**Background**

A regional roads and waterways authority clears storm wood, riprap and scrap with 3 to 6 t excavators from several makers. It is tendering for a hydraulic rotating grapple with tines that takes the bucket's place. The depots do their own repairs. The maker plans 200 a year. It is an attachment builder with cutting, forming, welding, machining and paint shops, and has suppliers for castings, forgings, gears, heat treatment, plating, mouldings and hydraulics.

**Goals**

- Carry 800 kg, in logs up to 3 m long, with the load's centre up to 300 mm off the slew axis and that axis up to 10 degrees off plumb.
- Open at least 1,100 mm between the tips, yet close on thin poles.
- Press with at least 4.5 kN at each jaw's tips at any opening, and close within 3 s on 20 L/min.
- Slew without end, at 12 rpm or more lightly loaded, but never above 20 rpm.
- Turn a full log while one end drags with 1 kN, 1.5 m from the axis.
- Keep hold of the load if a hose bursts. Give way, not bend, when the carrier forces a jaw.

**Constraints**

- Mounting: two pin bores of 80 mm at 267 mm centres, with 234 mm between the inner faces. The carriers' pins come with sleeves and keepers.
- Oil: one double-acting circuit, 160 bar, 20 to 30 L/min, on ISO 8434-1 12S ends (M20 x 1.5), and a tank line on a 10L end (M16 x 1.5).
- Current: 12 V behind a 5 A fuse; joystick buttons choose grip or slew.
- At most 1,700 mm from the tips to the top at any jaw position, and at most 420 kg.
- Outdoor work in mud, water and stones. Neither stones nor fingers may reach the slew drive from above.
- Bearings, seals and hoses in catalogue sizes, and greasing and retightening without taking the grapple apart.

**Design reasoning**

**What the load asks of the jaws and the slew**

With the jaws wide open and the load's centre 300 mm towards one of them, that jaw's tips take (642 + 300) / 1,284 = 73 % of it. That is 5.8 kN, 557 mm out from the pivot: 3.2 kN·m, which pulls the jaw shut, as its own weight does. At 10 degrees off plumb the load also pushes sideways on that jaw, 657 mm below the pivot, with 7.85 × sin 10° = 1.4 kN, or 0.9 kN·m, and that opens it.

A cradled load wedges the jaws apart. With the tips just meeting, the tines' ends lie 43 degrees off upright, so each jaw takes 7.85 / 2 / sin 43° = 5.8 kN square to them, on a lever of about 0.6 m: 3.5 kN·m before friction. A thick log keeps the jaws further open and wedges harder. At 800 kg/m³, an 800 kg log 3 m long is about 0.65 m thick. Lying on the tips, it holds the jaws at 25 degrees of their swing, with the tines' ends 22 degrees off upright: 7.85 / 2 / sin 22° = 10.5 kN on 0.68 m, or 7.1 kN·m before friction.

With the load's centre 0.9 m below the slewing ring, the ring sees 7.85 kN × (0.3 cos 10° + 0.9 sin 10°) = 3.5 kN·m. Turning the load uphill takes 7.85 × 0.3 × sin 10° = 0.4 kN·m. The dragging end adds 1.5, so the slew needs 1.9 kN·m.

**Three tines against two**

To hold a thin pole the tips must pass each other, so the jaws differ in width. The narrow jaw has two tines and runs inside the body. The wide one straddles it. With only two tines in the wide jaw as well, the middle 190 mm would be open to stones, so it gets a third.

The tips stand 1,284 mm apart, or 1,256 between their inner edges. They meet after 46 degrees and cross until the stroke ends the swing at 65.5.

**A cylinder on each jaw**

One cylinder across both jaws would save a valve and two hoses. With 86 mm levers it needs 186 mm of stroke, and with 283 mm of dead length it is 469 mm long when closed. Pivots 170 mm apart allow at most 170 + 2 × 86 = 342. The body would have to grow, and the cylinder would block the hoses' way. Each jaw therefore gets its own cylinder along its back, under a guard.

Force and closing time bracket the bore:

- 50 mm: 31 kN × 86 / 861 = 3.1 kN at the tips, too weak.
- 80 mm: 1.24 L for both strokes of 123 mm, or 3.7 s on 20 L/min, too slow.
- 63 mm: 50 kN, 5.0 kN at the tips and 2.3 s.

The lever is shortest with the jaw open, so 5.0 kN is the least; it rises to 6.6.

A double overcentre valve bolted to each barrel, joined to it by steel pipes, holds the load if a hose bursts. Its reliefs open at 210 bar, so a forced jaw gives way at 65 kN of push or 45 kN of pull in its rod. At rest the diverter vents both grip lines to the tank, which gives that oil somewhere to go.

**Tines, pins and bushes**

All five tines share one serrated outline in 20 mm S355. At 210 bar a jaw presses with up to 65 × 0.115 / 0.68 = 11 kN square to its tines' ends. If one tine takes it all, the weakest section of its free end, 78 mm deep, sees 11,000 × 161 / (20 × 78² / 6) = 87 MPa, against a yield point of 345. Plate of 25 mm would add a quarter to the tines' mass, and this load doesn't call for it.

The rod lugs press their heels on a 6 mm belly plate, so a 40 x 20 rib lies across it at the heels and takes their load to the jaw plates. I estimate 155 MPa at the heels at 160 bar, and so 203 at the reliefs' 210, to be tested with strain gauges. All tines but the middle one have 12 mm wear plates, also S355: they add thickness to wear away, not hardness.

Each jaw turns on a 40 mm induction-hardened C45 pin in two case-hardened bushes 50 mm long. At worst each of these carries 37 kN, or 37,000 / (40 × 50) = 19 MPa. The single bush in each rod eye carries 65 kN, or 33 MPa.

**Slewing within the height**

A ring with inner teeth would hide the pinion, but a 95 mm pinion beside a 110 mm oil swivel on the slew axis needs a bore of 2 × (55 + 95) = 300 mm. In a ring 350 mm across, that leaves 25 mm a side for both races. So the teeth are outside, the pinion stands behind the ring, and the swivel hangs inside it. Standing on the floor instead, the swivel's housing would lift the valves and the carrier's pins by at least 60 mm.

The ring is a bought four-point ball ring with 68 teeth of module 5. With 17 teeth on the pinion the ratio is 4. A 200 cm³ orbital motor gives about 1.7 kN·m at 160 bar, which is too little. One of 250 cm³ gives 530 N·m × 4 = 2.1.

The pinion overhangs, so a roller bearing NU 1010 on its hub supports it close to the teeth. The tooth load at peak torque is 2.1 / 0.17 / cos 20° = 13 kN. With the overhang's leverage I estimate 22 on the bearing, and 30 when the reliefs stop a load, against a static rating of 56. The difference between 22 and 13 stays on the motor's shaft and is to be checked with the motor's supplier.

Twelve M12 screws hold the outer race. The tilting moment loads the worst by 4 × 3,500 / (12 × 0.298) = 3.9 kN and the weight by under 1, against roughly 40 kN of preload. Twelve M16 bolts hold the inner race under the 15 mm floor.

The floor covers the whole gear case, and a bolted guard shuts the pinion's housing from below.

**One circuit, two functions**

A solenoid pilot valve and a diverter choose grip or slew. They stand on the head, above the swivel, so two oil ways cross the slew joint and no wire does. Each coil draws 2.5 A.

Two 2 mm orifices limit the slew. At 15 L/min each takes about 56 bar, which leaves 48 for a lightly loaded motor: 15 / 0.25 / 4 = 15 rpm. Two cross-line reliefs at 170 bar stop the load softly.

**Hoses**

Four sleeved hoses run from the swivel's connection block to the valves on the barrels, in shallow loops that follow the cylinders' swing. Both barrels have the base port on the same side of the grapple, so the hoses don't cross. Two more feed the motor and a third drains its case. All are SAE 100 R17 DN6 and stay above their 50 mm least radius.

**Plate, weld, then bore**

At 200 a year, plate cut to outline and welded suits the head, body and jaws; cast jaws would need patterns and still be bored. Small guards are bent and bosses turned. Weld heat moves every bore, so the mating bores are finished on one axis after welding. The ring's seats, threads and dowel holes are also cut then. Barrels are honed after their port blocks are welded on.

Motor, ring, bearings, valves, seals, hoses and fasteners are bought.

**Assembly and depot work**

The ring is screwed to the finished body. Motor and pinion go into the head, which is then lowered on and bolted to the inner race. The swivel drops through the floor, and manifold and valves follow. Each cylinder is pinned to the body and its jaw slid over it and pinned. Roof and motor guard close the head.

Eleven nipples take grease. The outer race's screws are turned one by one under a capped 25 mm hole in the floor and retightened there.

**Check against the brief**

- 800 kg: not shown yet. With a thick log on the tips the cylinder's lever is 0.112 m, so the trapped oil holds 65 kN × 0.112 m = 7.3 kN·m against 7.1. Tilted by 10 degrees, one jaw takes 7.85 / 2 × (cos 10° / sin 22° + sin 10° / cos 22°) = 11.1 kN, or 7.5 kN·m: missed without friction, and a log off centre asks more. If the reliefs yield, it drops. The cylinders therefore need a larger bore or lever, and such a log must be tested before release. To close a wide-open jaw there are only 4.3 kN·m at 160 bar; to be tested. The ring and the floor are to be tested under it. The tips alone can't pinch that much.
- Opening: met, 1,256 mm against 1,100. Thin poles: the tips cross; to be tested.
- Tip force: 5.0 kN at least before friction in pins and seals, which may use up most of the margin; to be tested.
- Closing: met, 2.3 s against 3.
- Endless slew: met, only the swivel's oil ways cross the joint.
- Slew speed: about 15 rpm against 12; the 20 rpm limit is to be tested.
- Dragging log: 2.1 against 1.9 kN·m at 160 bar, before friction in the ring and gear; to be tested. At 130 bar the motor gives 1.7 and stalls.
- Burst hose and forced jaw: provided for, to be tested. At either end of the stroke, though, the piston stops a forced jaw dead; what jaw and pins bear there must be worked out.
- Mounting, oil and current: met, with 80 mm bores at 267 mm, 234 mm between the bosses, 12S and 10L ends, and 2.5 A on the 5 A fuse.
- Height: met, about 1,530 mm of 1,700 with a jaw hanging straight down.
- Mass: met, about 370 kg of 420 by the sum of all pieces, with hoses and oil; to be weighed.
- Drive covered from above: met, the floor is 375 mm across over the 350 mm ring.
- Greasing: met at the eleven nipples. The pinion's roller bearing has none, so its packing's life must be worked out or a nipple added.
- Mud, water and stones: not shown. V-rings and wipers guard ring, swivel and rods, but the bushes have only their grease; to be tested in mud.
- Catalogue sizes: met for the roller bearing, the ball bearing and the hoses. The slewing ring and the seals are to be confirmed with their suppliers.
- Retightening: met for the outer race, with the roof off. Several of the inner race's bolts lie under the manifold and valves, where only a flat spanner reaches; to be tested.

Trade-offs I accept:

- No timing link, so one jaw may close first.
- The orifices turn 112 bar × 15 L/min / 600 = 2.8 kW into heat while slewing.
- The M12 screws engage only 13.5 mm. The top plate's threads would strip at about π × 12 × 13.5 × 0.875 × 0.6 × 470 = 126 kN, but a 10.9 screw breaks at 88, so they suffice.
- At full stroke the teeth clear the other jaw's cross bar by an estimated 23 mm. A millimetre more stroke moves a tip by 8, so the cylinders' length must be held closely.

One I don't accept: there is no friction brake; trapped oil holds the slew, and a tilted load may creep as the motor leaks and crush someone. Holding a tilted load still is therefore missed. Before release the slew needs a spring-applied brake, which holds without oil pressure but closes only once the load stands, and slips before a jaw forced sideways bends. Against the tilted load alone it must hold 0.4 / 4 = 0.1 kN·m at the pinion; its slip torque, the line that releases it and the delay before it closes are still to be worked out. The motor ends 6 mm under the roof, so roof and guard must make room for it. The model still has neither the brake nor the room for it.

design.py (build123d, millimetres) builds the pieces and their assembly, and ends with product, the parts list, where each made piece names the folder of its shop programs. Its other words: bodies: what moves as one, the first standing still; joins: how the copies of a body hold; joints: a tree, each at 0 in the pose drawn; stops: copies that meet at the end of a range; loops: pins that close a linkage; couples: gears, screws, belts and cables; cables: drawn only; order: each copy with the way it comes from, and how far; show: about six seconds of the product at work; stands: false if it is held, hung or bolted down; mounted: what a wall, door or bench holds; part_of: the larger machine; carries: the load of its use; yearly: how many are made in a year; spec: the ratings, loads, sizes and flows of such a product; drives: what moves each axis; tools: tool points with their payload. Part 1 of 4:

FILE: design.py
"""Hydraulic rotating grapple for 3 to 6 t excavators: five serrated tines, a cylinder on each jaw, endless slew."""

from collections import namedtuple
from math import acos, asin, atan2, cos, degrees, hypot, pi, radians, sin, sqrt, tan

from build123d import *


# A hole: where it starts, its way, drill and depth; then thread, pitch and thread depth; point 180 is a flat floor.
Drilling = namedtuple("Drilling", "at along d depth tap pitch thread point through", defaults=(0, 0, 0, 118, False))
# A turned shape: outside and inside are (diameter, z[, chamfer]) with z rising; grooves are (floor diameter, z, z).
# Its recesses are (face diameter, floor diameter, z): a port lies in each, so that seals slide past its edge.
Turned = namedtuple("Turned", "outside inside grooves grooves_in recesses", defaults=((), (), (), ()))
UP, DOWN, LEFT, RIGHT, FRONT, BACK = (0, 0, 1), (0, 0, -1), (-1, 0, 0), (1, 0, 0), (0, -1, 0), (0, 1, 0)
SIDES = (-1, 1)


def polar(radius, angle, centre=(0, 0)):
    return centre[0] + radius * cos(radians(angle)), centre[1] + radius * sin(radians(angle))


def bolt_circle(d, count, start):
    return [polar(d / 2, start + k * 360 / count) for k in range(count)]


# ---------------------------------------------------------------- axes and ratings
OPENING = 1284
PIVOT_X, PIVOT_Z = 85, 657
BASE_PIN = (107, 41)  # from the jaw's pivot
CYLINDER_LENGTH, CYLINDER_DIP = 406, 28  # between the eyes, jaws open
ROD_PIN = polar(CYLINDER_LENGTH, -CYLINDER_DIP, BASE_PIN)
BORE, ROD_D, ROD_GROUND, STROKE = 63, 35, 34.92, 123  # rod f7 once chromed
DECK_Z, FLOOR_Z = 822, 905  # top of the body, top of the head's floor
JAW_SWING, CYLINDER_SWING = 66, 68  # the stroke ends them at 65.5 and 67.4
RATED_BAR, WORKING_BAR, RELIEF_BAR, PAYLOAD_KG = 130, 160, 210, 800

# ---------------------------------------------------------------- plate and fits
PLATE, SIDE_T, DECK_T, WALL_T, BELLY_T, SKIRT_T, GUARD_T = 20, 15, 15, 10, 6, 6, 5
BEND_R = 8
WELD_GAP, WELD_RISE = 1, 0.45  # a cut hole is so much wider than the round piece in it, and so much higher where a bar lies on its edge
LEAD_IN, PILOT_PLAY = 1, 0.1  # chamfers, and the clearance of spigots on the diameter
PIN_BORE, PIN_D, PIN_CHAMFER = 40, 39.8, 0.6  # H8/b9; a bush closes by 0.05 as it is pressed in
BUSH_SEAT, BUSH_D, BUSH_L = 50, 50.08, 50  # H7/u6
EYE_D, COLLAR_D = 75, 60
THRUST_T, SHIM_T, END_PLAY = 2.5, 2, 0.5
COLLAR_OUT, CROSS_BOLT_IN, CROSS_HOLE, PIN_PROUD = 32, 12, 10.5, 2
PORT_RING, PORT_SEAT_D, PORT_SEAT_DEPTH = (11, 2), 15, 1.5  # O-ring face seals
RECESS_W, RECESS_RAMP = 9, 20  # floor and angle of the recesses round ports

# ---------------------------------------------------------------- jaws: x outward and y up from the pivot
WIDE_Y, NARROW_Y = 160, 95  # inner faces of the jaw plates
ROOT_R, ROOT_END = 58, 250
SADDLE, KNEE, KNEE_R = (115, 48), (265, 65), 30
BACK_LENGTH, BACK_SLOPE, SHOULDER_R = 292, 34, 80
SHOULDER = polar(BACK_LENGTH, -BACK_SLOPE, KNEE)
BULGE = (615, -425)
TIP_X, TIP_W, TIP_R = OPENING / 2 - PIVOT_X, 28, 8
GRIP_CENTRE, GRIP_R, GRIP_FROM, GRIP_TO = (55, -585), 488, 10, 84
TEETH, TOOTH_FIRST, TOOTH_PITCH, TOOTH_H, TOOTH_TOP, TOOTH_FOOT = 6, 18.5, 12, 13, 30, 54
SLOT_ENDS, SLOT_R, SLOT_TOP, SLOT_BOTTOM = ((125, -7), (352, -60)), 15, (240, 10), (238, -32)
DRAIN, DRAIN_D = (335, -132), 25
ACCESS_D = 58
CROSS_BAR, CROSS_BAR_D, CROSS_BAR_PROUD = (500, -232), 45, 12
CROSS_BAR_HOLE = (CROSS_BAR[0], CROSS_BAR[1] + WELD_RISE)
WEAR_T, WEAR_INSET, WEAR_TO, WEAR_CORNER, WEAR_SHORT = 12, 10, 43.5, (532, -160), 24
BELLY_R, BELLY_FROM, BELLY_TO = 507, 40, 84
RIB_T, RIB_W, RIB_R, RIB_ANGLE = 20, 40, 2, 54.5  # flat bar across the belly plate, under the heels of the rod lugs
TINE_TOP, TINE_NECK, TINE_TAIL, TINE_TAIL_H = -188, (442, -198), 54, 15
GUARD_FROM, GUARD_L, GUARD_CROWN, GUARD_FLANGE, GUARD_ANGLE = 64, 198, 9, 45, 20
ROD_EYE_W, LUG_R, LUG_BAR_R, LUG_FOOT = 50, 46, 36, (41, 55)
LUG_HOLLOW, LUG_HOLLOW_R = (367, -94), 60  # clears the gland while the jaw is open
ROD_EYE_PLAY = 1.5  # on each side of the eye, whose faces are as rolled
ROD_LUG_Y = ROD_EYE_W / 2 + ROD_EYE_PLAY + THRUST_T
JAW_BOSS_D, JAW_BOSS_H, JAW_BOSS_OUT = 85, 12, 38
PIVOT_BOLT_ANGLE, ROD_BOLT_ANGLE = 245, 10

# ---------------------------------------------------------------- body: y up from the pivots
BODY_Y, BODY_R, BODY_H = 135, 65, DECK_Z - DECK_T - PIVOT_Z
DECK_L, DECK_W, DECK_R = 370, 344, 25
WINDOW_HALF, WINDOW_TOP, WINDOW_WAIST, WINDOW_POINT = 60, 135, 74, 26
SCALLOP_R, SCALLOP_DEPTH = 20, 5  # in the body plates, under the outer race's screws; the seam stops at each
TIE_BAR, TIE_BAR_D, TIE_BAR_L = (0, -12), 20, 360
CROSS_X, CROSS_WING, CROSS_STEM, CROSS_FOOT = 130, 68, 90, 11
HOSE_WAY_HALF, HOSE_WAY_SILL = 52, 55
BASE_LUG_Y, BASE_EYE_W = 62, 122
GUSSET_TOE, GUSSET_FOOT, GUSSET_NOSE = 45, 40, 15  # behind each base lug
HOSE_LOOPS = ((((-32, 79, 22), (1, 0.25, -0.5)), ((60, 75, 24), (1, -0.4, 0.55)), ((135, 30, 101), (1, -0.3, 0.6)), ((230, 27, 106), (1, 0.2, -0.45))),
              (((-56, 18, 27), (1, 0.05, -0.75)), ((30, 16, 17), (1, -0.1, 0.45)), ((132, 9, 119), (1, 0.05, 0.55)), ((222, 27, 119), (1, 0.3, -0.6))))  # places, headings
FLAG_R, FLAG_ARM, FLAG_END_R, FLAG_ANGLE = 30, 58, 16, 112
PIVOT_TUBE_L = 2 * (BODY_Y - THRUST_T - SHIM_T - END_PLAY)
BUSH_BOSS_Y, BUSH_BOSS_L = WIDE_Y - THRUST_T - SHIM_T - END_PLAY, 55

# ---------------------------------------------------------------- slew drive
MODULE, RING_TEETH, PINION_TEETH, PRESSURE_ANGLE, BACKLASH = 5, 68, 17, 20, 0.3
MOTOR_Y = MODULE * (RING_TEETH + PINION_TEETH) / 2
RING_SEAT, FLOOR_SEAT, DECK_SEAT = 1, (166, 250.5), (246, 322.5)  # depth and diameters, faced after welding
RING_H = FLOOR_Z - DECK_T - DECK_Z + 2 * RING_SEAT
DECK_DRAINS = bolt_circle(190, 4, 0)  # they also hold the plate for facing
RACE_D, RACE_BORE, OUTER_RACE_H, INNER_RACE_H, RING_FACE = 250, 170, 44, 55, 40
BALL_D, BALL_Z, BALL_PLAY = 20, 29, 0.25  # the row of balls is one bead on the inner race
INNER_PCD, OUTER_PCD = 205, 298
INNER_BOLTS, OUTER_BOLTS = bolt_circle(INNER_PCD, 12, 15), bolt_circle(OUTER_PCD, 12, 15)
INNER_DOWEL_ANGLE, OUTER_DOWEL_ANGLE = 90, 53
INNER_DOWELS, OUTER_DOWELS = bolt_circle(INNER_PCD, 2, INNER_DOWEL_ANGLE), bolt_circle(OUTER_PCD, 2, OUTER_DOWEL_ANGLE)
DOWEL_D, DOWEL_L, DOWEL_IN, DOWEL_FIT, DOWEL_FLOAT = 10, 20, 10, 0.02, 2  # each plate has one hole and one radial slot for them
KEY_HOLE, KEY_HOLE_D = polar(OUTER_PCD / 2, -90), 25  # the outer race's screws are slewed under it, one by one, to be retightened
RACE_NIPPLES, GEAR_NIPPLE = bolt_circle(INNER_PCD, 2, 0), polar(MODULE * RING_TEETH / 2, 125)
MOTOR_PILOT, MOTOR_SCREWS = 82.55, [polar(106.4 / 2, end + s * 22.5) for end in (0, 180) for s in SIDES]  # oval SAE A flange with four holes
MOTOR_D, MOTOR_L, MOTOR_FLANGE_T, MOTOR_PILOT_H = 95, 175, 18, 6
MOTOR_PORT = (18, 55, 62)  # its G1/2 ports are drawn with their reducing bushes in
MOTOR_DRAIN_Y, MOTOR_DRAIN_Z, MOTOR_DRAIN_BOSS = -50, 164, 22  # case drain in the end cover
SHAFT_D, SHAFT_L, KEY_W, KEY_H, KEY_L, KEY_SEAT, KEYWAY_TO = 32, 68, 10, 8, 45, 5, 19.3  # DIN 6885 A 10 x 8
SEAT_D, SEAT_H, SEAT_SPIGOT, SEAT_FOOT, SEAT_LIP, SEAT_SHOULDER = 135, 16, 94, -32, 58.5, 73  # the lip keeps the grease in
PINION_BEARING, PINION_BEARING_Z, PINION_JOURNAL, PINION_BEARING_SEAT = (50, 80, 16), -28, 50.03, 79.98  # NU 1010 C3 on n6 in N7
PINION_RACEWAY = 57.5  # the inner ring slides in the rollers, so the motor's shaft alone sets the pinion's height
BORE_CLIP_Z, BORE_CLIP_GROOVE, BORE_CLIP_T = PINION_BEARING_Z + PINION_BEARING[2], 83.5, 2.5  # DIN 472 80 x 2.5
PINION_Z, PINION_L, PINION_FACE, PINION_HUB, PINION_NECK, PINION_PLAY = -74, 81, 40, 57, 48, 1.5
PINION_SHOULDER, PINION_JOURNAL_END, PINION_RECESS = (z - PINION_Z for z in (PINION_BEARING_Z - 1, BORE_CLIP_Z, SEAT_H - SHAFT_L))
END_WASHER_T = 6

# ---------------------------------------------------------------- head: z up from the top of its floor
FLOOR_W, FLOOR_FRONT, FLOOR_BACK, FLOOR_R = 330, -205, 315, 10
CHEEK_X, CHEEK_FRONT, CHEEK_BACK, CHEEK_H = 132, -190, 205, 235
EARS, EAR_R = ((-215, 342), (52, 333)), 68
EAR_SADDLE, EAR_SADDLE_R = (-73, 590), 200
HEAD_WINDOW, HEAD_WINDOW_Z = (228, 140), 117
BOSS_BORE, BOSS_D, BOSS_FOOT_D, BOSS_IN, BOSS_OUT = 80, 100, 122, 15, 20  # each carrier's pins come with sleeves for these bores, and with their keepers
FRONT_WALL_Y, FRONT_WALL_H, FRONT_WALL_SILL, FRONT_WALL_POST = -175, 84, 62, 22
ROOF_Z, ROOF_T, ROOF_FRONT, ROOF_BACK = 197, 8, -222, 200
TAB_L, TAB_W = 44, 36
ROOF_BOLTS = [(s * (CHEEK_X - TAB_W / 2), y) for s in SIDES for y in (-156, 110)]
SOCKET, SOCKET_TAB_W, SOCKET_TAB_T = (88, -28, 174), 36, 6  # under the roof, facing the window that the supply hoses use
CLAMP_Y, CLAMP_ARM, CLAMP_BORE, CLAMP_D, CLAMP_W, CLAMP_T = -62, 15, 9, 13, 12, 1.6  # DIN 3016
HOOD_FRONT, HOOD_BACK, HOOD_LIFT = 175, 312, 1
HOOD_BOLTS, HOOD_HOLE = ((190, 25), (190, 213)), 10
HOOD_SIDE_SLOT, HOOD_SIDE_SLOT_Y, HOOD_BACK_SLOT, HOOD_SLOT_PITCH = (58, 168, 20), 254, (210, 38), 68
SKIRT_D, SKIRT_H = 375, 62
TRAY_T, TRAY_FRONT, TRAY_H, TRAY_CORNER, TRAY_SCREW, TRAY_HOLE = 3, 180, 33, 8, (30, 21), 7
NOSE_HALF, NOSE_FRONT, NOSE_BACK, NOSE_H = 60, 171, 275, SKIRT_H - TRAY_T
SKIRT_GAP = degrees(asin(NOSE_HALF / (SKIRT_D / 2 - SKIRT_T)))

# ---------------------------------------------------------------- swivel and valves: z up from the top of the floor
SWIVEL_D, SWIVEL_BORE, SWIVEL_TOP, SWIVEL_FOOT = 110, 45.4, 50, -60
SWIVEL_FLANGE_D, SWIVEL_FLANGE_T, SWIVEL_SCREWS = 148, 12, bolt_circle(130, 4, 45)
OIL_LEVELS, SEAL_LEVELS, SWIVEL_SEAL, SWIVEL_GUIDE = (-29, -7), (-40, -18, 4), (52, 5), (48, -56, -46)
SWIVEL_BEARING, SWIVEL_BEARING_Z, ROTOR_JOURNAL = (25, 52, 15), 20, 25.01  # 6205-2RS on k5
CIRCLIP_Z, CIRCLIP_GROOVE, CIRCLIP_T = SWIVEL_BEARING_Z + SWIVEL_BEARING[2], 23.9, 1.2  # DIN 471 25 x 1.2
COVER_PROUD, COVER_PLAY = 3, 0.3  # pilot of the manifold, which seats on the housing alone
COVER_H = SWIVEL_TOP + COVER_PROUD - COVER_PLAY - CIRCLIP_Z
ROTOR_D, ROTOR_COLLAR_D, ROTOR_FOOT, ROTOR_TOP, ROTOR_WAY_Y, ROTOR_SCREW_X = 44.9, 60, -88, 40, 13, 19
BLOCK, BLOCK_PORT_Y, BLOCK_PORT_Z = (70, 80, 45), 16, 15
BLOCK_Z = ROTOR_FOOT - BLOCK[2]
MANIFOLD_W, MANIFOLD_H, MANIFOLD_FRONT, MANIFOLD_BACK = 98, 60, -100, 115
GALLERY_X, GALLERY_Z, GRIP_WAY_Y, MOTOR_WAY_Y = 24, 27, 40, 95
ORIFICE_D, ORIFICE_WAY, ORIFICE_SEAT = 2, 4, 17  # the screw tightens on a flat shoulder so deep, round the way to its gallery
ORIFICE_THREAD, ORIFICE_L, ORIFICE_DOG_D, ORIFICE_DOG_L = 8, 12, 5.5, 4  # dog point of ISO 4028
RELIEFS = ((-1, 58), (1, -70))  # side and y
CAVITY_D, CAVITY_REAMED, CARTRIDGE_L, CARTRIDGE_GROOVE, CAVITY_MOUTH = 12, 56, 50, (9.6, -46, -43.8), 25.5  # their two-way cavity, H8, and its O-rings
MANIFOLD_SCREWS = [(s * 38, y) for s in SIDES for y in (-20, 20)]
MANIFOLD_COUNTERBORE = 9
VALVE_Z = SWIVEL_TOP + MANIFOLD_H
VALVE_PORTS = [(0, s * GRIP_WAY_Y) for s in SIDES] + [(s * GALLERY_X, 0) for s in SIDES]
DIVERTER_FRONT, DIVERTER_BACK, DIVERTER_H = -50, 112, 60
DIVERTER_SCREWS = [(s * 38, y) for s in SIDES for y in (-40, 102)]
SPOOLS, SPOOL_CAP_L = (-8, 72), 90
DRAIN_INLET, DRAIN_TAIL = (-22, -15), 64  # on top of the diverter; the tail points aside, so that its hose lies in a bow
PILOT_VALVE, COIL_D, COIL_L, COIL_Z = (70, 48, 68), 46, 64, 38
COIL_Y, COIL_END, COIL_STUD = DIVERTER_FRONT - PILOT_VALVE[1] / 2, PILOT_VALVE[0] / 2 + COIL_L, (20, 12)
PILOT_SCREWS, PILOT_COUNTERBORE = [(s * 20.25, z) for s in SIDES for z in (16, 47)], 7  # ISO 4401-03
PLUG, PLUG_X, PLUG_Z, PLUG_NECK, GLAND_L = 28, 68, 32, 14, 20  # EN 175301-803 form A
PLUG_Y = COIL_Y - PILOT_VALVE[1] / 2
PORT_THREAD, STUD_L, ADAPTOR_HEX, HOSE_END_AT, HOSE_END_L = 14, 12, 8, 10, 40  # ISO 9974 M14 x 1.5 ports, ISO 8434-1 10L
ELBOW_REACH, ELBOW_R, ELBOW_ANGLE, ELBOW_TAIL, ELBOW_SPLAY = 60, 20, 135, 30, (0, 25)  # the wide jaw's pair is splayed round the other pair's hoses
BANJO_H, BANJO_TAIL, BANJO_BOLT_L, BANJO_RING = 16, 45, 30, (14.2, 20, 1.5)  # DIN 7642, 7643 and 7603
MANIFOLD_TAIL, MOTOR_TAIL = 65, 35  # the motor hoses rise so steeply from their banjos
MOTOR_LOOP = (((79, 168, 172), (0.4, 0.85, 0.3)), ((96, 242, 160), (-0.1, 0.8, -0.6)))  # places, headings
HOSE_D, LEAD_D = 13, 4

# ---------------------------------------------------------------- cylinder: z from the base pin, x away from the jaw
EYE_FLAT, EYE_FLAT_L, CAP_H, CAP_SPIGOT = 34, 80, 18, 12
BARREL_D, BARREL_Z, BARREL_L = 75, EYE_FLAT + CAP_H, 270
GLAND_THREAD, GLAND_PITCH, GLAND_SCREWED, GLAND_IN, GLAND_HEAD = 68, 2, 22, 56, 15
GLAND_Z = BARREL_Z + BARREL_L
PISTON_L, PISTON_SEAT, PISTON_PLAY = 45, 25, 0.04
ROD_TAIL, ROD_THREAD, ROD_PITCH = 32, 24, 2
PISTON_Z = GLAND_Z - GLAND_IN - STROKE - PISTON_L
ROD_Z, ROD_NECK, ROD_SPIGOT = PISTON_Z - ROD_TAIL, 50, (20, 4)
ROD_L, ROD_SHOULDER = CYLINDER_LENGTH - ROD_NECK - ROD_Z, ROD_TAIL + PISTON_L
STOP_D, STOP_BORE, STOP_H, STOP_FLOOR = 58, 44, PISTON_Z - EYE_FLAT, 28  # the piston bottoms on this ring of the cap, clear of its nut
PORTS_Z, OIL_WAY = (80, 272), 8  # on opposite sides of the barrel
CHECK_VALVE, CHECK_VALVE_Z, PAD_TOP, PAD_W, PAD_FOOT = (35, 110, 66), 149, 55, 60, 26
PAD_SCREWS = [(s * 22, z) for s in SIDES for z in (-22, 22)]
PORT_BLOCK, PORT_TOP = 30, CHECK_VALVE[1] / 2  # level with the valve's sides
PIPE_D, PIPE_WALL, PIPE_R, PIPE_FROM, PIPE_IN = 10, 1.5, 25, 18, 6  # a pipe starts so far from the middle of its eye, and lies so deep in it
PIPE_RUNS = [abs(z - CHECK_VALVE_Z) for z in PORTS_Z]
CHECK_PORT_X, CHECK_PORT_Y, CHECK_COUNTERBORE = 68, 36, 10
PISTON_GUIDES, PISTON_SEAL, PISTON_RING = ((60, 4, 14), (60, 31, 41)), (52, 19.5, 25.5), (28.2, 35, 38)  # grooves
ROD_GUIDE, ROD_SEAL, WIPER, GLAND_RING = (38, -48, -33), (43, -12, -5), (43, 7, 12), (58.2, -40, -36)  # grooves
BACK_UP_T = 1.4  # the gland's O-ring has a back-up ring on its dry side, in the same groove

# ---------------------------------------------------------------- pins
WIDE_PIN_L = 2 * (WIDE_Y + PLATE + JAW_BOSS_OUT + PIN_PROUD)
NARROW_PIN_L = 2 * (BODY_Y + SIDE_T + COLLAR_OUT + PIN_PROUD)
ROD_PIN_L = 2 * (ROD_LUG_Y + SIDE_T + COLLAR_OUT + PIN_PROUD)
BASE_PIN_L = 2 * (BASE_LUG_Y + PLATE) + WALL_T + PIN_PROUD
PIN_BOLT = CROSS_BOLT_IN + PIN_PROUD
WIDE_GREASE, NARROW_GREASE = WIDE_PIN_L / 2 - BUSH_BOSS_Y + BUSH_L / 2, (NARROW_PIN_L - PIVOT_TUBE_L + BUSH_L) / 2
GREASE_OFFSETS = (12, 5)  # clear of the cross bolt, and under the bush


# ---------------------------------------------------------------- turned shapes
def plain(d, z0, z1, edge=LEAD_IN):
    return [(d, z0, edge), (d, z1, edge)]


PIN_BOSS = Turned([(BOSS_D, -SIDE_T - BOSS_IN, 2), (BOSS_D, 0), (BOSS_FOOT_D, 0), (BOSS_FOOT_D, 1), (BOSS_D, 12), (BOSS_D, BOSS_OUT, 2)],
                  plain(BOSS_BORE, -SIDE_T - BOSS_IN, BOSS_OUT))
COLLAR = Turned([(EYE_D, -THRUST_T, 0.5), (EYE_D, 0), (COLLAR_D, 0), (COLLAR_D, SIDE_T + COLLAR_OUT, 2)], plain(PIN_BORE, -THRUST_T, SIDE_T + COLLAR_OUT))
JAW_BOSS = Turned([(EYE_D, -THRUST_T, 1), (EYE_D, PLATE), (JAW_BOSS_D, PLATE), (JAW_BOSS_D, PLATE + JAW_BOSS_H, 3), (COLLAR_D, PLATE + JAW_BOSS_H),
                   (COLLAR_D, PLATE + JAW_BOSS_OUT, 2)], plain(PIN_BORE, -THRUST_T, PLATE + JAW_BOSS_OUT))
BUSH_STOP, BUSH_BOSS_RIM = 45, BUSH_BOSS_Y - BODY_Y - SIDE_T
BUSH_BOSS = Turned([(EYE_D, -BUSH_BOSS_L, LEAD_IN), (EYE_D, -BUSH_BOSS_RIM), (JAW_BOSS_D, -BUSH_BOSS_RIM), (JAW_BOSS_D, 0, 1)],
                   [(BUSH_STOP, -BUSH_BOSS_L, 1), (BUSH_STOP, -BUSH_L), (BUSH_SEAT, -BUSH_L), (BUSH_SEAT, 0, LEAD_IN)])
PIVOT_TUBE, BASE_EYE = (Turned(plain(EYE_D, -half, half), [(BUSH_SEAT, -half, LEAD_IN), (BUSH_SEAT, BUSH_L - half), (BUSH_STOP, BUSH_L - half),
                                                          (BUSH_STOP, half - BUSH_L), (BUSH_SEAT, half - BUSH_L), (BUSH_SEAT, half, LEAD_IN)])
                        for half in (PIVOT_TUBE_L / 2, BASE_EYE_W / 2))
BUSH = Turned(plain(BUSH_D, -BUSH_L, 0), plain(PIN_BORE, -BUSH_L, 0), grooves_in=[(42, -BUSH_L / 2 - 3, -BUSH_L / 2 + 3)])
MOTOR_SEAT = Turned([(SEAT_SPIGOT - PILOT_PLAY, SEAT_FOOT, LEAD_IN), (SEAT_SPIGOT - PILOT_PLAY, 0), (SEAT_D, 0), (SEAT_D, SEAT_H, 1)],
                    [(SEAT_LIP, SEAT_FOOT, 0.5), (SEAT_LIP, PINION_BEARING_Z - 1), (SEAT_SHOULDER, PINION_BEARING_Z - 1), (SEAT_SHOULDER, PINION_BEARING_Z),
                     (PINION_BEARING_SEAT, PINION_BEARING_Z), (PINION_BEARING_SEAT, SEAT_H - MOTOR_PILOT_H - 1, 0.3),
                     (MOTOR_PILOT, SEAT_H - MOTOR_PILOT_H - 1), (MOTOR_PILOT, SEAT_H, LEAD_IN)],
                    grooves_in=[(BORE_CLIP_GROOVE, BORE_CLIP_Z, BORE_CLIP_Z + BORE_CLIP_T + 0.15)])
PINION = Turned([*plain(MODULE * (PINION_TEETH + 2), 0, PINION_FACE, 2), (PINION_HUB, PINION_FACE), (PINION_HUB, PINION_SHOULDER),
                 (PINION_JOURNAL, PINION_SHOULDER), (PINION_JOURNAL, PINION_JOURNAL_END, 0.5), (PINION_NECK, PINION_JOURNAL_END), (PINION_NECK, PINION_L, LEAD_IN)],
                [(42, 0, 1), (42, PINION_RECESS), (SHAFT_D, PINION_RECESS), (SHAFT_D, PINION_L, LEAD_IN)])
END_WASHER = Turned(plain(40, 0, END_WASHER_T, 0.5), [(9, 0), (9, END_WASHER_T)])
SWIVEL_HOUSING = Turned(
    [(SWIVEL_D - PILOT_PLAY, SWIVEL_FOOT, LEAD_IN), (SWIVEL_D - PILOT_PLAY, 0), *plain(SWIVEL_FLANGE_D, 0, SWIVEL_FLANGE_T, 0.5),
     (SWIVEL_D, SWIVEL_FLANGE_T), (SWIVEL_D, SWIVEL_TOP, 1)],
    [(SWIVEL_BORE, SWIVEL_FOOT, LEAD_IN), (SWIVEL_BORE, SWIVEL_BEARING_Z), (SWIVEL_BEARING[1], SWIVEL_BEARING_Z), (SWIVEL_BEARING[1], SWIVEL_TOP, LEAD_IN)],
    grooves_in=[(55, z - 5, z + 5) for z in OIL_LEVELS] + [(SWIVEL_SEAL[0], z - SWIVEL_SEAL[1] / 2, z + SWIVEL_SEAL[1] / 2) for z in SEAL_LEVELS]
    + [SWIVEL_GUIDE])
SWIVEL_ROTOR = Turned([*plain(ROTOR_COLLAR_D, ROTOR_FOOT, SWIVEL_FOOT - 1), (ROTOR_D, SWIVEL_FOOT - 1), (ROTOR_D, SWIVEL_BEARING_Z - 7), (42, SWIVEL_BEARING_Z - 3),
                       (31, SWIVEL_BEARING_Z - 3), (31, SWIVEL_BEARING_Z), (ROTOR_JOURNAL, SWIVEL_BEARING_Z), (ROTOR_JOURNAL, ROTOR_TOP, LEAD_IN)],
                      grooves=[(CIRCLIP_GROOVE, CIRCLIP_Z, CIRCLIP_Z + CIRCLIP_T + 0.1)], recesses=[(ROTOR_D, 42.5, z) for z in OIL_LEVELS])
SWIVEL_COVER = Turned(plain(SWIVEL_BEARING[1] - 0.06, 0, COVER_H, 0.5), [(45, 0, 0.5), (45, 8), (0, 8), (0, COVER_H)])
BASE_CAP = Turned([(BARREL_D, 0, 3), (BARREL_D, CAP_H, 3), (BORE - PILOT_PLAY, CAP_H), (BORE - PILOT_PLAY, CAP_H + CAP_SPIGOT, LEAD_IN),
                   (STOP_D, CAP_H + CAP_SPIGOT), (STOP_D, STOP_H, 0.5)], [(0, 0), (0, STOP_FLOOR), (STOP_BORE, STOP_FLOOR), (STOP_BORE, STOP_H, 0.5)])
BARREL = Turned([(BARREL_D, 0, 3), (BARREL_D, BARREL_L, 0.5)],
                [(BORE, 0, 0.5), (BORE, BARREL_L - 30), (65, BARREL_L - 26), (GLAND_THREAD, BARREL_L - 26), (GLAND_THREAD, BARREL_L, 0.5)],
                grooves_in=[(GLAND_THREAD + 0.4, BARREL_L - 26, BARREL_L - 21)], recesses=[(BORE, 66, PORTS_Z[1] - BARREL_Z)])
GLAND = Turned([(54, -GLAND_IN, 1), (54, -44), (BORE - 0.08, -44, LEAD_IN), (BORE - 0.08, -GLAND_SCREWED), (GLAND_THREAD, -GLAND_SCREWED, 1.5),
                (GLAND_THREAD, 0), (BARREL_D, 0), (BARREL_D, GLAND_HEAD, 2)],
               plain(ROD_D + 0.4, -GLAND_IN, GLAND_HEAD), [(*GLAND_RING[:2], GLAND_RING[2] + BACK_UP_T), (65, -4, 0)], [ROD_GUIDE, ROD_SEAL, WIPER])
PISTON = Turned(plain(BORE - 0.5, 0, PISTON_L), plain(PISTON_SEAT, 0, PISTON_L, 0.5), [*PISTON_GUIDES, PISTON_SEAL], [PISTON_RING])
ROD = Turned([(ROD_THREAD, 0, 1.5), (ROD_THREAD, ROD_TAIL + 2), (PISTON_SEAT - PISTON_PLAY, ROD_TAIL + 3), (PISTON_SEAT - PISTON_PLAY, ROD_SHOULDER),
              (ROD_D - 1.5, ROD_SHOULDER), (ROD_GROUND, ROD_SHOULDER + 3), (ROD_GROUND, ROD_L, 4),
              (ROD_SPIGOT[0] - PILOT_PLAY, ROD_L), (ROD_SPIGOT[0] - PILOT_PLAY, ROD_L + ROD_SPIGOT[1], 0.5)],
             grooves=[(21, ROD_TAIL - 2, ROD_TAIL + 2)])  # M24 x 2 tail


# ---------------------------------------------------------------- holes
def through(places, top, d, tap=0, pitch=0, depth=0):
    return [Drilling((x, y, top), DOWN, d, depth or top, tap, pitch, top if tap else 0, through=not depth) for x, y in places]


def port_seat(at, along):
    return Drilling(at, along, PORT_SEAT_D, PORT_SEAT_DEPTH, point=180)


def hose_port(at, along, depth):
    return Drilling(at, along, 12.5, depth, PORT_THREAD, 1.5, 14)


def cross_hole(z, d):
    return [Drilling((d / 2, 0, z), LEFT, CROSS_HOLE, d, through=True)]


def grease_way(z, way, depth):
    # From an M10 x 1 nipple in a pin's end to the groove of a bush
    return [Drilling((0, PIN_D / 2, z + way * depth), FRONT, 5, PIN_D / 2), Drilling((0, 0, z), (0, 0, way), 9, depth + 3, 10, 1, 10)]


def slant_way(z, depth):
    # Beside the cross bolt only the nipple's thread lies near the surface; from there the way slants into the pin's core
    mouth, core = GREASE_OFFSETS
    start, end = Vector(0, mouth, z - 10), Vector(0, core, z - depth)
    return [Drilling((0, PIN_D / 2, end.Z), FRONT, 5, PIN_D / 2 - core), Drilling((0, mouth, z), DOWN, 9, 13, 10, 1, 10),
            Drilling(tuple(start), tuple((end - start).normalized()), 6.8, (end - start).length)]


def cavity(at, along):
    # Joins the two galleries; the cartridge's nose seals in the reamed bore between them, behind a 60 degree lead-in
    return [Drilling(at, along, CAVITY_D - 0.2, MANIFOLD_W / 2 + GALLERY_X), Drilling(at, along, 18.5, 33, 20, 1.5, 16),
            Drilling(at, along, CAVITY_MOUTH, PORT_SEAT_DEPTH, point=180), Drilling(at, along, 16, 32.5, point=60), Drilling(at, along, CAVITY_D, CAVITY_REAMED, point=180)]


FLOOR_HOLES = (through(INNER_BOLTS, DECK_T, 17.5) + through(SWIVEL_SCREWS, DECK_T, 8.5, 10, 1.5) + through([*RACE_NIPPLES, GEAR_NIPPLE], DECK_T, 9, 10, 1)
               + through([KEY_HOLE], DECK_T, KEY_HOLE_D))
FLOOR_DOWELS, DECK_DOWELS = (through(places[:1], DECK_T, DOWEL_D + DOWEL_FIT) for places in (INNER_DOWELS, OUTER_DOWELS))
DECK_HOLES = through(OUTER_BOLTS, DECK_T, 10.2, 12, 1.75) + through(DECK_DRAINS, DECK_T, 8.5)
CHEEK_HOLES = through(HOOD_BOLTS, SIDE_T, 6.8, 8, 1.25)
TAB_HOLES = through([(0, 0)], WALL_T, 8.5, 10, 1.5)
ROOF_HOLES = through([(CLAMP_ARM, CLAMP_Y)], ROOF_T, 4.2, 5, 0.8)
SOCKET_HOLES = through([(0, 0)], SOCKET_TAB_T, 14.5, 16, 1.5)
NOSE_HOLES = [Drilling((s * TRAY_SCREW[0], NOSE_BACK, TRAY_SCREW[1] - 2 * TRAY_T), FRONT, 5, SKIRT_T, 6, 1, SKIRT_T, through=True) for s in SIDES]
SEAT_HOLES = through(MOTOR_SCREWS, SEAT_H, 10.2, 12, 1.75)
BODY_HOLES = through([(TIE_BAR[0], TIE_BAR[1] + WELD_RISE / 2)], SIDE_T, TIE_BAR_D + WELD_GAP / 2)
BASE_LUG_HOLES = through([polar(FLAG_ARM, FLAG_ANGLE)], PLATE, 8.5, 10, 1.5)
JAW_HOLES = through([DRAIN], PLATE, DRAIN_D)
COLLAR_HOLES = cross_hole(SIDE_T + COLLAR_OUT - CROSS_BOLT_IN, COLLAR_D)
JAW_BOSS_HOLES = cross_hole(PLATE + JAW_BOSS_OUT - CROSS_BOLT_IN, COLLAR_D)
WIDE_PIN_HOLES, NARROW_PIN_HOLES = (cross_hole(length - PIN_BOLT, PIN_D) + grease_way(0, 1, depth) + slant_way(length, depth)
                                    for length, depth in ((WIDE_PIN_L, WIDE_GREASE), (NARROW_PIN_L, NARROW_GREASE)))
ROD_PIN_HOLES = cross_hole(ROD_PIN_L - PIN_BOLT, PIN_D) + grease_way(0, 1, ROD_PIN_L / 2)
HOUSING_SEATS = [port_seat((0, s * GRIP_WAY_Y, SWIVEL_TOP), DOWN) for s in SIDES]
HOUSING_HOLES = (through(SWIVEL_SCREWS, SWIVEL_FLANGE_T, 11) + [Drilling((x, y, SWIVEL_TOP), DOWN, 6.8, 22, 8, 1.25, 17) for x, y in MANIFOLD_SCREWS]
                 + [Drilling((0, s * GRIP_WAY_Y, SWIVEL_TOP), DOWN, OIL_WAY, SWIVEL_TOP - z + 2) for s, z in zip(SIDES, OIL_LEVELS)])
HOUSING_CROSS_WAYS = [Drilling((0, s * SWIVEL_D / 2, z), (0, -s, 0), 9, 29, 10, 1, 11) for s, z in zip(SIDES, OIL_LEVELS)]
ROTOR_HOLES = ([Drilling((s * ROTOR_SCREW_X, 0, ROTOR_FOOT), UP, 8.5, 21, 10, 1.5, 18) for s in SIDES]
               + [Drilling((0, s * ROTOR_WAY_Y, ROTOR_FOOT), UP, 10, z - ROTOR_FOOT + 5) for s, z in zip(SIDES, OIL_LEVELS)]
               + [Drilling((0, s * ROTOR_D / 2, z), (0, -s, 0), OIL_WAY, ROTOR_D / 2 - ROTOR_WAY_Y) for s, z in zip(SIDES, OIL_LEVELS)])
BLOCK_HOLES = (through([(s * ROTOR_SCREW_X, 0) for s in SIDES], BLOCK[2], 11) + through([(0, s * ROTOR_WAY_Y) for s in SIDES], BLOCK[2], 10, depth=BLOCK[2] - BLOCK_PORT_Z)
               + [port_seat((0, s * ROTOR_WAY_Y, BLOCK[2]), DOWN) for s in SIDES])
BLOCK_PORTS = [hose_port((s * BLOCK[0] / 2, t * BLOCK_PORT_Y, BLOCK_PORT_Z), (-s, 0, 0), BLOCK[0] / 2 + 1) for s in SIDES for t in SIDES]
ORIFICE_SEATS = [Drilling((x, y, MANIFOLD_H), DOWN, 6.8, ORIFICE_SEAT, ORIFICE_THREAD, 1.25, ORIFICE_SEAT - 2, 180) for x, y in VALVE_PORTS[2:]]
ORIFICE_WAYS = through(VALVE_PORTS[2:], MANIFOLD_H, ORIFICE_WAY, depth=MANIFOLD_H - GALLERY_Z)
MANIFOLD_HOLES = (through(MANIFOLD_SCREWS, MANIFOLD_H, 9) + [Drilling((x, y, MANIFOLD_H), DOWN, 15, MANIFOLD_COUNTERBORE, point=180) for x, y in MANIFOLD_SCREWS]
                  + through(VALVE_PORTS[:2], MANIFOLD_H, OIL_WAY) + ORIFICE_WAYS + ORIFICE_SEATS
                  + [port_seat((x, y, MANIFOLD_H), DOWN) for x, y in VALVE_PORTS]
                  + [Drilling((x, y, MANIFOLD_H), DOWN, 6.8, 17, 8, 1.25, 13) for x, y in DIVERTER_SCREWS])
GALLERIES = [Drilling((s * GALLERY_X, y, GALLERY_Z), way, 10.5, 110, 12, 1.5, 14) for y, way in ((MANIFOLD_FRONT, BACK), (MANIFOLD_BACK, FRONT)) for s in SIDES]
MOTOR_WAYS = [hose_port((s * MANIFOLD_W / 2, MOTOR_WAY_Y, GALLERY_Z), (-s, 0, 0), MANIFOLD_W / 2 - GALLERY_X) for s in SIDES]
RELIEF_CAVITIES = [cavity((s * MANIFOLD_W / 2, y, GALLERY_Z), (-s, 0, 0)) for s, y in RELIEFS]
BASE_EYE_HOLES = [Drilling((0, EYE_D / 2, 0), FRONT, 9, 17, 10, 1, 10)]
BASE_CAP_HOLES = [Drilling((0, STOP_D / 2, PORTS_Z[0] - EYE_FLAT), FRONT, OIL_WAY, STOP_D, through=True)]  # let the oil in behind the piston
BARREL_HOLES = [Drilling((0, -s * BARREL_D / 2, z - BARREL_Z), (0, s, 0), OIL_WAY, 8) for s, z in zip(SIDES, PORTS_Z)]
GLAND_HOLES = through(bolt_circle(58, 2, 90), GLAND_HEAD, 6, depth=7)  # for a face spanner
PAD_HOLES = [Drilling((x, y, PAD_TOP), DOWN, 5, 16, 6, 1, 12) for y, x in PAD_SCREWS]
PORT_BLOCK_HOLES = [hose_port((0, 0, PORT_TOP), DOWN, PORT_TOP - BARREL_D / 2 + 1)]
ROD_EYE_SOCKET = Drilling((-ROD_NECK, 0, ROD_EYE_W / 2), RIGHT, ROD_SPIGOT[0], ROD_SPIGOT[1] + 1, point=180)


# ---------------------------------------------------------------- sketches and features
ON_BASE = (Align.CENTER, Align.CENTER, Align.MIN)
QUARTER, FLIP = Rot(0, 0, 90), Rot(180, 0, 0)


def aim(at, way, across=None):
    """The place at a point whose z looks along way, and whose x along across."""
    return Plane(at, x_dir=across, z_dir=way).location


def round_off(sketch, *corners):
    for x, y, radius in corners:
        fillet(sketch.vertices().sort_by_distance((x, y, 0))[0], radius)


def outline(*corners):
    """A polygon of (x, y[, corner radius])."""
    with BuildSketch() as sketch:
        Polygon(*[corner[:2] for corner in corners], align=None)
        round_off(sketch, *[corner for corner in corners if len(corner) == 3])
    return sketch.sketch


def symmetric(*half):
    return outline(*half, *[(-x, *rest) for x, *rest in reversed(half) if x])


def wrap(*circles):
    """Tangents and arcs anticlockwise round (x, y, radius): 0 is a corner, a negative radius a hollow."""
    tangents = []
    for (x0, y0, r0), (x1, y1, r1) in zip(circles, circles[1:] + circles[:1]):
        normal = degrees(atan2(y1 - y0, x1 - x0) - acos((r0 - r1) / hypot(x1 - x0, y1 - y0)))
        tangents.append((polar(r0, normal, (x0, y0)), polar(r1, normal, (x1, y1)), r1))
    with BuildSketch() as sketch:
        with BuildLine():
            for (start, end, radius), following in zip(tangents, tangents[1:] + tangents[:1]):
                side = Line(start, end)
                if radius:
                    TangentArc(end, following[0], tangent=side % 1)
        make_face()
    return sketch.sketch


def sector(inner, outer, start, end):
    with BuildSketch() as sketch:
        with BuildLine():
            for radius in (inner, outer):
                CenterArc((0, 0), radius, start, end - start)
            for angle in (start, end):
                Line(polar(inner, angle), polar(outer, angle))
        make_face()
    return sketch.sketch


def channel(half, front, back, thickness):
    """A bent U that opens to the front, by its outside sizes."""
    return outline((half, front), (half, back, BEND_R + thickness), (-half, back, BEND_R + thickness), (-half, front), (thickness - half, front),
                   (thickness - half, back - thickness, BEND_R), (half - thickness, back - thickness, BEND_R), (half - thickness, front))


def contours(shape):
    """Outside and inside of a turned shape as (radius, z), with their chamfers."""
    inside = shape.inside or [(0, shape.outside[0][1]), (0, shape.outside[-1][1])]
    loop = [*shape.outside, *reversed(inside)]
    corners = [Vector(point[0] / 2, point[1]) for point in loop]
    sides = [], []
    for k, (point, corner) in enumerate(zip(loop, corners)):
        neighbours = corners[k - 1], corners[(k + 1) % len(loop)]
        cut = [corner + (other - corner).normalized() * point[2] for other in neighbours] if len(point) == 3 else [corner]
        sides[k >= len(shape.outside)].extend((p.X, p.Y) for p in cut)
    return sides[0], sides[1][::-1]


def recess_outline(face, floor, z):
    """As (radius, z), with z rising."""
    half, ramp = RECESS_W / 2, abs(face - floor) / 2 / tan(radians(RECESS_RAMP))
    return [(face / 2, z - half - ramp), (floor / 2, z - half), (floor / 2, z + half), (face / 2, z + half + ramp)]


def half_section(shape):
    outside, inside = contours(shape)
    rim = max(r for r, z in outside)
    with BuildSketch(Plane.XZ) as sketch:
        Polygon(*outside, *reversed(inside), align=None)
        for grooves, mouth in ((shape.grooves, rim), (shape.grooves_in, 0)):
            for d, z0, z1 in grooves:
                with Locations(((d / 2 + mouth) / 2, (z0 + z1) / 2)):
                    Rectangle(abs(d / 2 - mouth), z1 - z0, mode=Mode.SUBTRACT)
        for recess in shape.recesses:
            Polygon(*recess_outline(*recess), align=None, mode=Mode.SUBTRACT)
    return sketch.sketch


def gear(teeth, root_radius=0):
    """An involute spur gear with a tooth on +x."""
    pitch_r = MODULE * teeth / 2
    base_r, root_r, tip_r = pitch_r * cos(radians(PRESSURE_ANGLE)), pitch_r - 1.25 * MODULE, pitch_r + MODULE

    def involute(radius):
        angle = acos(min(base_r / radius, 1))
        return tan(angle) - angle

    def flank(radius, side):
        half = (pi * MODULE / 2 - BACKLASH) / (2 * pitch_r) + involute(pitch_r) - involute(radius)
        return polar(radius, side * degrees(half))

    foot_r = max(base_r, root_r - 0.5)
    radii = [foot_r + (tip_r - foot_r) * (k / 5) ** 1.5 for k in range(6)]
    with BuildSketch() as tooth:
        with BuildLine():
            for side in SIDES:
                Spline(*[flank(radius, side) for radius in radii])
            RadiusArc(flank(tip_r, -1), flank(tip_r, 1), -tip_r)
            Polyline(flank(foot_r, -1), flank(root_r - 1, -1), flank(root_r - 1, 1), flank(foot_r, 1))
        make_face()
    with BuildSketch() as sketch:
        Circle(root_r)
        with PolarLocations(0, teeth):
            add(tooth.sketch)
        if root_radius:
            fillet([corner for corner in sketch.vertices() if abs(hypot(corner.X, corner.Y) - root_r) < 0.01], root_radius)
    return sketch.sketch


def disc(d, z0, z1, mode=Mode.ADD):
    with Locations((0, 0, z0)):
        Cylinder(d / 2, z1 - z0, align=ON_BASE, mode=mode)


def hexagon(across_flats, z):
    with BuildSketch(Plane.XY.offset(z)) as sketch:
        RegularPolygon(across_flats / 2, 6, major_radius=False)
    return sketch.sketch


def annulus(bore, d, z):
    with BuildSketch(Plane.XY.offset(z)) as sketch:
        Circle(d / 2)
        Circle(bore / 2, mode=Mode.SUBTRACT)
    return sketch.sketch


def dowel_slot(place, angle):
    with BuildSketch() as sketch:
        with Locations(place):
            SlotCenterToCenter(DOWEL_FLOAT, DOWEL_D + DOWEL_FIT, rotation=angle)
    return sketch.sketch


def drill(holes):
    cutters = []
    for hole in holes:
        tip = hole.depth + hole.d / 2 / tan(radians(hole.point / 2))
        mouth = [(hole.tap / 2, 0), (hole.tap / 2, hole.thread), (hole.d / 2, hole.thread)] if hole.tap else [(hole.d / 2, 0)]
        section = Wire.make_polygon([(r, 0, z) for r, z in dict.fromkeys([(0, 0), *mouth, (hole.d / 2, hole.depth), (0, tip)])])
        cutters.append(aim(hole.at, hole.along) * Solid.revolve(Face(section), 360, Axis.Z))
    if cutters:
        add(cutters, mode=Mode.SUBTRACT)


def turned_piece(shape, holes=()):
    with BuildPart() as piece:
        revolve(half_section(shape), Axis.Z)
        drill(holes)
    return piece.part


# ---------------------------------------------------------------- head
def floor_profile():
    with BuildSketch() as sketch:
        with Locations((0, (FLOOR_FRONT + FLOOR_BACK) / 2)):
            RectangleRounded(FLOOR_W, FLOOR_BACK - FLOOR_FRONT, FLOOR_R)
        Circle(SKIRT_D / 2)  # flush with the skirt at both sides, it shuts the case over the ring's teeth; welded from inside
        round_off(sketch, *[(s * FLOOR_W / 2, t * sqrt(SKIRT_D ** 2 - FLOOR_W ** 2) / 2, FLOOR_R) for s in SIDES for t in SIDES])
        Circle(SWIVEL_D / 2, mode=Mode.SUBTRACT)
        with Locations((0, MOTOR_Y)):
            Circle(SEAT_SPIGOT / 2, mode=Mode.SUBTRACT)
    return sketch.sketch


def make_floor():
    with BuildPart() as floor:
        extrude(floor_profile(), DECK_T)
        extrude(annulus(*FLOOR_SEAT, 0), RING_SEAT, mode=Mode.SUBTRACT)
        extrude(dowel_slot(INNER_DOWELS[1], INNER_DOWEL_ANGLE), DECK_T, mode=Mode.SUBTRACT)
        drill(FLOOR_HOLES + FLOOR_DOWELS)
    return floor.part


def cheek_profile():
    with BuildSketch() as sketch:
        add(wrap((CHEEK_FRONT, 0, 0), (CHEEK_BACK, 0, 0), (CHEEK_BACK, CHEEK_H, 0), (*EARS[1], EAR_R), (*EAR_SADDLE, -EAR_SADDLE_R), (*EARS[0], EAR_R)))
        with Locations(*EARS):
            Circle((BOSS_D + WELD_GAP) / 2, mode=Mode.SUBTRACT)
        with Locations((0, HEAD_WINDOW_Z)):
            RectangleRounded(*HEAD_WINDOW, 14, mode=Mode.SUBTRACT)
    return sketch.sketch


def make_cheek():
    with BuildPart() as cheek:
        extrude(cheek_profile(), SIDE_T)
        drill(CHEEK_HOLES)
    return cheek.part


def make_pin_boss():
    return turned_piece(PIN_BOSS)


def make_front_wall():
    post = CHEEK_X - FRONT_WALL_POST
    with BuildPart() as wall:
        extrude(symmetric((CHEEK_X, 0), (CHEEK_X, FRONT_WALL_H), (post, FRONT_WALL_H, 6), (post - 16, FRONT_WALL_SILL, 25)), WALL_T)
    return wall.part


def tab_profile():
    return outline((TAB_W / 2, -TAB_L / 2), (TAB_W / 2, TAB_L / 2), (-TAB_W / 2, TAB_L / 2, 8), (-TAB_W / 2, -TAB_L / 2, 8))


def make_roof_tab():
    with BuildPart() as tab:
        extrude(tab_profile(), WALL_T)
        drill(TAB_HOLES)
    return tab.part


def roof_profile():
    with BuildSketch() as sketch:
        with Locations((0, (ROOF_FRONT + ROOF_BACK) / 2)):
            RectangleRounded(2 * CHEEK_X - 3, ROOF_BACK - ROOF_FRONT, 5)
        with Locations(*ROOF_BOLTS):
            Circle(6, mode=Mode.SUBTRACT)
    return sketch.sketch


def make_roof():
    with BuildPart() as roof:
        extrude(roof_profile(), ROOF_T)
        drill(ROOF_HOLES)
    return roof.part


def socket_tab_profile():
    half, top = SOCKET_TAB_W / 2, ROOF_Z - SOCKET[2]
    return symmetric((half, -half, 8), (half, top))


def make_socket_tab():
    with BuildPart() as tab:
        extrude(socket_tab_profile(), SOCKET_TAB_T)
        drill(SOCKET_HOLES)
    return tab.part

def make_motor_guard():
    height = CHEEK_H - HOOD_LIFT
    with BuildPart() as guard:
        extrude(channel(CHEEK_X + SIDE_T + GUARD_T, HOOD_FRONT, HOOD_BACK, GUARD_T), height)
        with BuildSketch(Plane.YZ):
            with Locations((HOOD_SIDE_SLOT_Y, height / 2)):
                RectangleRounded(*HOOD_SIDE_SLOT)
            with Locations(*[(y, z - HOOD_LIFT) for y, z in HOOD_BOLTS]):
                Circle(HOOD_HOLE / 2)
        extrude(amount=FLOOR_W, both=True, mode=Mode.SUBTRACT)
        with BuildSketch(Plane.XZ.offset(-HOOD_BACK)):
            with Locations((0, height / 2)), GridLocations(0, HOOD_SLOT_PITCH, 1, 3):
                SlotOverall(*HOOD_BACK_SLOT)
        extrude(amount=GUARD_T, mode=Mode.SUBTRACT)
    return guard.part


def make_skirt():
    with BuildPart() as skirt:
        extrude(sector(SKIRT_D / 2 - SKIRT_T, SKIRT_D / 2, 90 + SKIRT_GAP, 450 - SKIRT_GAP), SKIRT_H)
    return skirt.part


def make_skirt_nose():
    with BuildPart() as nose:
        extrude(channel(NOSE_HALF, NOSE_FRONT, NOSE_BACK, SKIRT_T), NOSE_H)
        drill(NOSE_HOLES)
    return nose.part


def make_pinion_guard():
    # Shuts the nose from below; x runs to the back
    back = NOSE_BACK - TRAY_FRONT
    with BuildPart() as guard:
        with BuildSketch(Plane.XZ):
            add(outline((0, 0), (back + TRAY_T, 0, 2 * TRAY_T), (back + TRAY_T, TRAY_H), (back, TRAY_H), (back, TRAY_T, TRAY_T), (0, TRAY_T)))
        extrude(amount=NOSE_HALF, both=True)
        fillet(guard.edges().filter_by(Axis.X).group_by(Axis.Z)[-1], TRAY_CORNER)
        drill([Drilling((back + TRAY_T, s * TRAY_SCREW[0], TRAY_SCREW[1]), LEFT, TRAY_HOLE, TRAY_T) for s in SIDES])
    return guard.part


def make_motor_seat():
    return turned_piece(MOTOR_SEAT, SEAT_HOLES)


def make_pinion():
    with BuildPart() as pinion:
        extrude(gear(PINION_TEETH, MODULE / 2), PINION_L)
        revolve(half_section(PINION), Axis.Z, mode=Mode.INTERSECT)
        Box(KEYWAY_TO, KEY_W, PINION_L, align=(Align.MIN, Align.CENTER, Align.MIN), mode=Mode.SUBTRACT)
    return pinion.part


def make_end_washer():
    return turned_piece(END_WASHER)


def make_swivel_housing():
    return turned_piece(SWIVEL_HOUSING, HOUSING_HOLES + HOUSING_SEATS + HOUSING_CROSS_WAYS)


def make_swivel_rotor():
    return turned_piece(SWIVEL_ROTOR, ROTOR_HOLES)


def make_swivel_cover():
    return turned_piece(SWIVEL_COVER)


def make_connection_block():
    with BuildPart() as block:
        Box(*BLOCK, align=ON_BASE)
        drill(BLOCK_HOLES + BLOCK_PORTS)
    return block.part


def make_manifold():
    with BuildPart() as manifold:
        with Locations((0, (MANIFOLD_FRONT + MANIFOLD_BACK) / 2)):
            Box(MANIFOLD_W, MANIFOLD_BACK - MANIFOLD_FRONT, MANIFOLD_H, align=ON_BASE)
        disc(SWIVEL_BEARING[1], 0, COVER_PROUD, Mode.SUBTRACT)
        drill(MANIFOLD_HOLES + GALLERIES + MOTOR_WAYS)
        for steps in RELIEF_CAVITIES:
            drill(steps)
    return manifold.part


# ---------------------------------------------------------------- body
def top_plate_profile():
    with BuildSketch() as sketch:
        RectangleRounded(DECK_L, DECK_W, DECK_R)
        RectangleRounded(BLOCK[0] + 16, BLOCK[1] + 4, 8, mode=Mode.SUBTRACT)  # turns the swivel's block
    return sketch.sketch


def make_top_plate():
    with BuildPart() as plate:
        extrude(top_plate_profile(), DECK_T)
        extrude(annulus(*DECK_SEAT, DECK_T), -RING_SEAT, mode=Mode.SUBTRACT)
        extrude(dowel_slot(OUTER_DOWELS[1], OUTER_DOWEL_ANGLE), DECK_T, mode=Mode.SUBTRACT)
        drill(DECK_HOLES + DECK_DOWELS)
    return plate.part


def body_plate_profile():
    half = PIVOT_X + BODY_R
    with BuildSketch() as sketch:
        add(wrap((-PIVOT_X, 0, BODY_R), (PIVOT_X, 0, BODY_R), (half, BODY_H, 0), (-half, BODY_H, 0)))
        add(symmetric((0, WINDOW_POINT, 20), (WINDOW_HALF, WINDOW_WAIST, 15), (WINDOW_HALF, WINDOW_TOP, 12)), mode=Mode.SUBTRACT)
        with Locations(*[(x, BODY_H - SCALLOP_DEPTH + SCALLOP_R) for x, y in OUTER_BOLTS if y > BODY_Y]):
            Circle(SCALLOP_R, mode=Mode.SUBTRACT)
        for x, d in ((-PIVOT_X, EYE_D), (PIVOT_X, COLLAR_D)):
            with Locations((x, 0)):
                Circle((d + WELD_GAP) / 2, mode=Mode.SUBTRACT)
    return sketch.sketch


def make_body_plate():
    with BuildPart() as plate:
        extrude(body_plate_profile(), SIDE_T)
        drill(BODY_HOLES)
    return plate.part


def make_cross_plate():
    with BuildPart() as plate:
        extrude(symmetric((CROSS_STEM, CROSS_FOOT, 5), (CROSS_STEM, CROSS_WING, 6), (BODY_Y, CROSS_WING), (BODY_Y, BODY_H),
                          (HOSE_WAY_HALF, BODY_H), (HOSE_WAY_HALF, HOSE_WAY_SILL, 15)), WALL_T)
    return plate.part


def make_gusset():
    with BuildPart() as gusset:
        extrude(outline((CROSS_X, GUSSET_FOOT), (CROSS_X, BODY_H), (GUSSET_TOE, BODY_H), (GUSSET_TOE, BODY_H - GUSSET_NOSE, 8),
                        (CROSS_X - GUSSET_NOSE, GUSSET_FOOT, 8)), SIDE_T)
    return gusset.part


def base_lug_profile():
    root, top = CROSS_X + WALL_T - PIVOT_X - BASE_PIN[0], BODY_H - BASE_PIN[1]
    with BuildSketch() as sketch:
        add(wrap((root, CROSS_FOOT + 6 - BASE_PIN[1], 0), (0, 0, LUG_R), (0, top, 0), (root, top, 0)))
        Circle(PIN_BORE / 2, mode=Mode.SUBTRACT)
    return sketch.sketch


def make_base_lug():
    with BuildPart() as lug:
        extrude(base_lug_profile(), PLATE)
        drill(BASE_LUG_HOLES)
        chamfer(lug.edges().filter_by(GeomType.CIRCLE).filter_by(lambda edge: abs(edge.radius - PIN_BORE / 2) < 0.01), LEAD_IN)
    return lug.part


def make_bush_boss():
    return turned_piece(BUSH_BOSS)


def make_collar():
    return turned_piece(COLLAR, COLLAR_HOLES)


def make_tie_bar():
    with BuildPart() as bar:
        Cylinder(TIE_BAR_D / 2, TIE_BAR_L)
    return bar.part


# ---------------------------------------------------------------- jaws
def on_grip(angle, depth=0):
    return polar(GRIP_R + depth, angle, GRIP_CENTRE)


def claw():
    """The serrated outline that all five tines share."""
    tip_out, tip_in, heel = (TIP_X + TIP_W / 2, -PIVOT_Z), (TIP_X - TIP_W / 2, -PIVOT_Z), polar(ROOT_R, ROOT_END)
    crest = polar(ROOT_R, 80)
    with BuildSketch() as sketch:
        with BuildLine():
            ThreePointArc(heel, (-ROOT_R, 0), crest)
            ThreePointArc(crest, SADDLE, KNEE)
            Line(KNEE, SHOULDER)
            ThreePointArc(SHOULDER, BULGE, tip_out)
            Polyline(tip_out, tip_in, on_grip(GRIP_FROM))
            CenterArc(GRIP_CENTRE, GRIP_R, GRIP_FROM, GRIP_TO - GRIP_FROM)
            Line(on_grip(GRIP_TO), heel)
        make_face()
        round_off(sketch, (*KNEE, KNEE_R), (*SHOULDER, SHOULDER_R), (*tip_out, TIP_R), (*tip_in, TIP_R))
        tooth = outline((2, -TOOTH_FOOT / 2), (2, TOOTH_FOOT / 2), (-TOOTH_H, TOOTH_TOP / 2, 6), (-TOOTH_H, -TOOTH_TOP / 2, 6))
        with Locations(GRIP_CENTRE), PolarLocations(GRIP_R, TEETH, TOOTH_FIRST, TEETH * TOOTH_PITCH):
            add(tooth)
        with Locations(CROSS_BAR_HOLE):
            Circle((CROSS_BAR_D + WELD_GAP) / 2, mode=Mode.SUBTRACT)
    return sketch.sketch
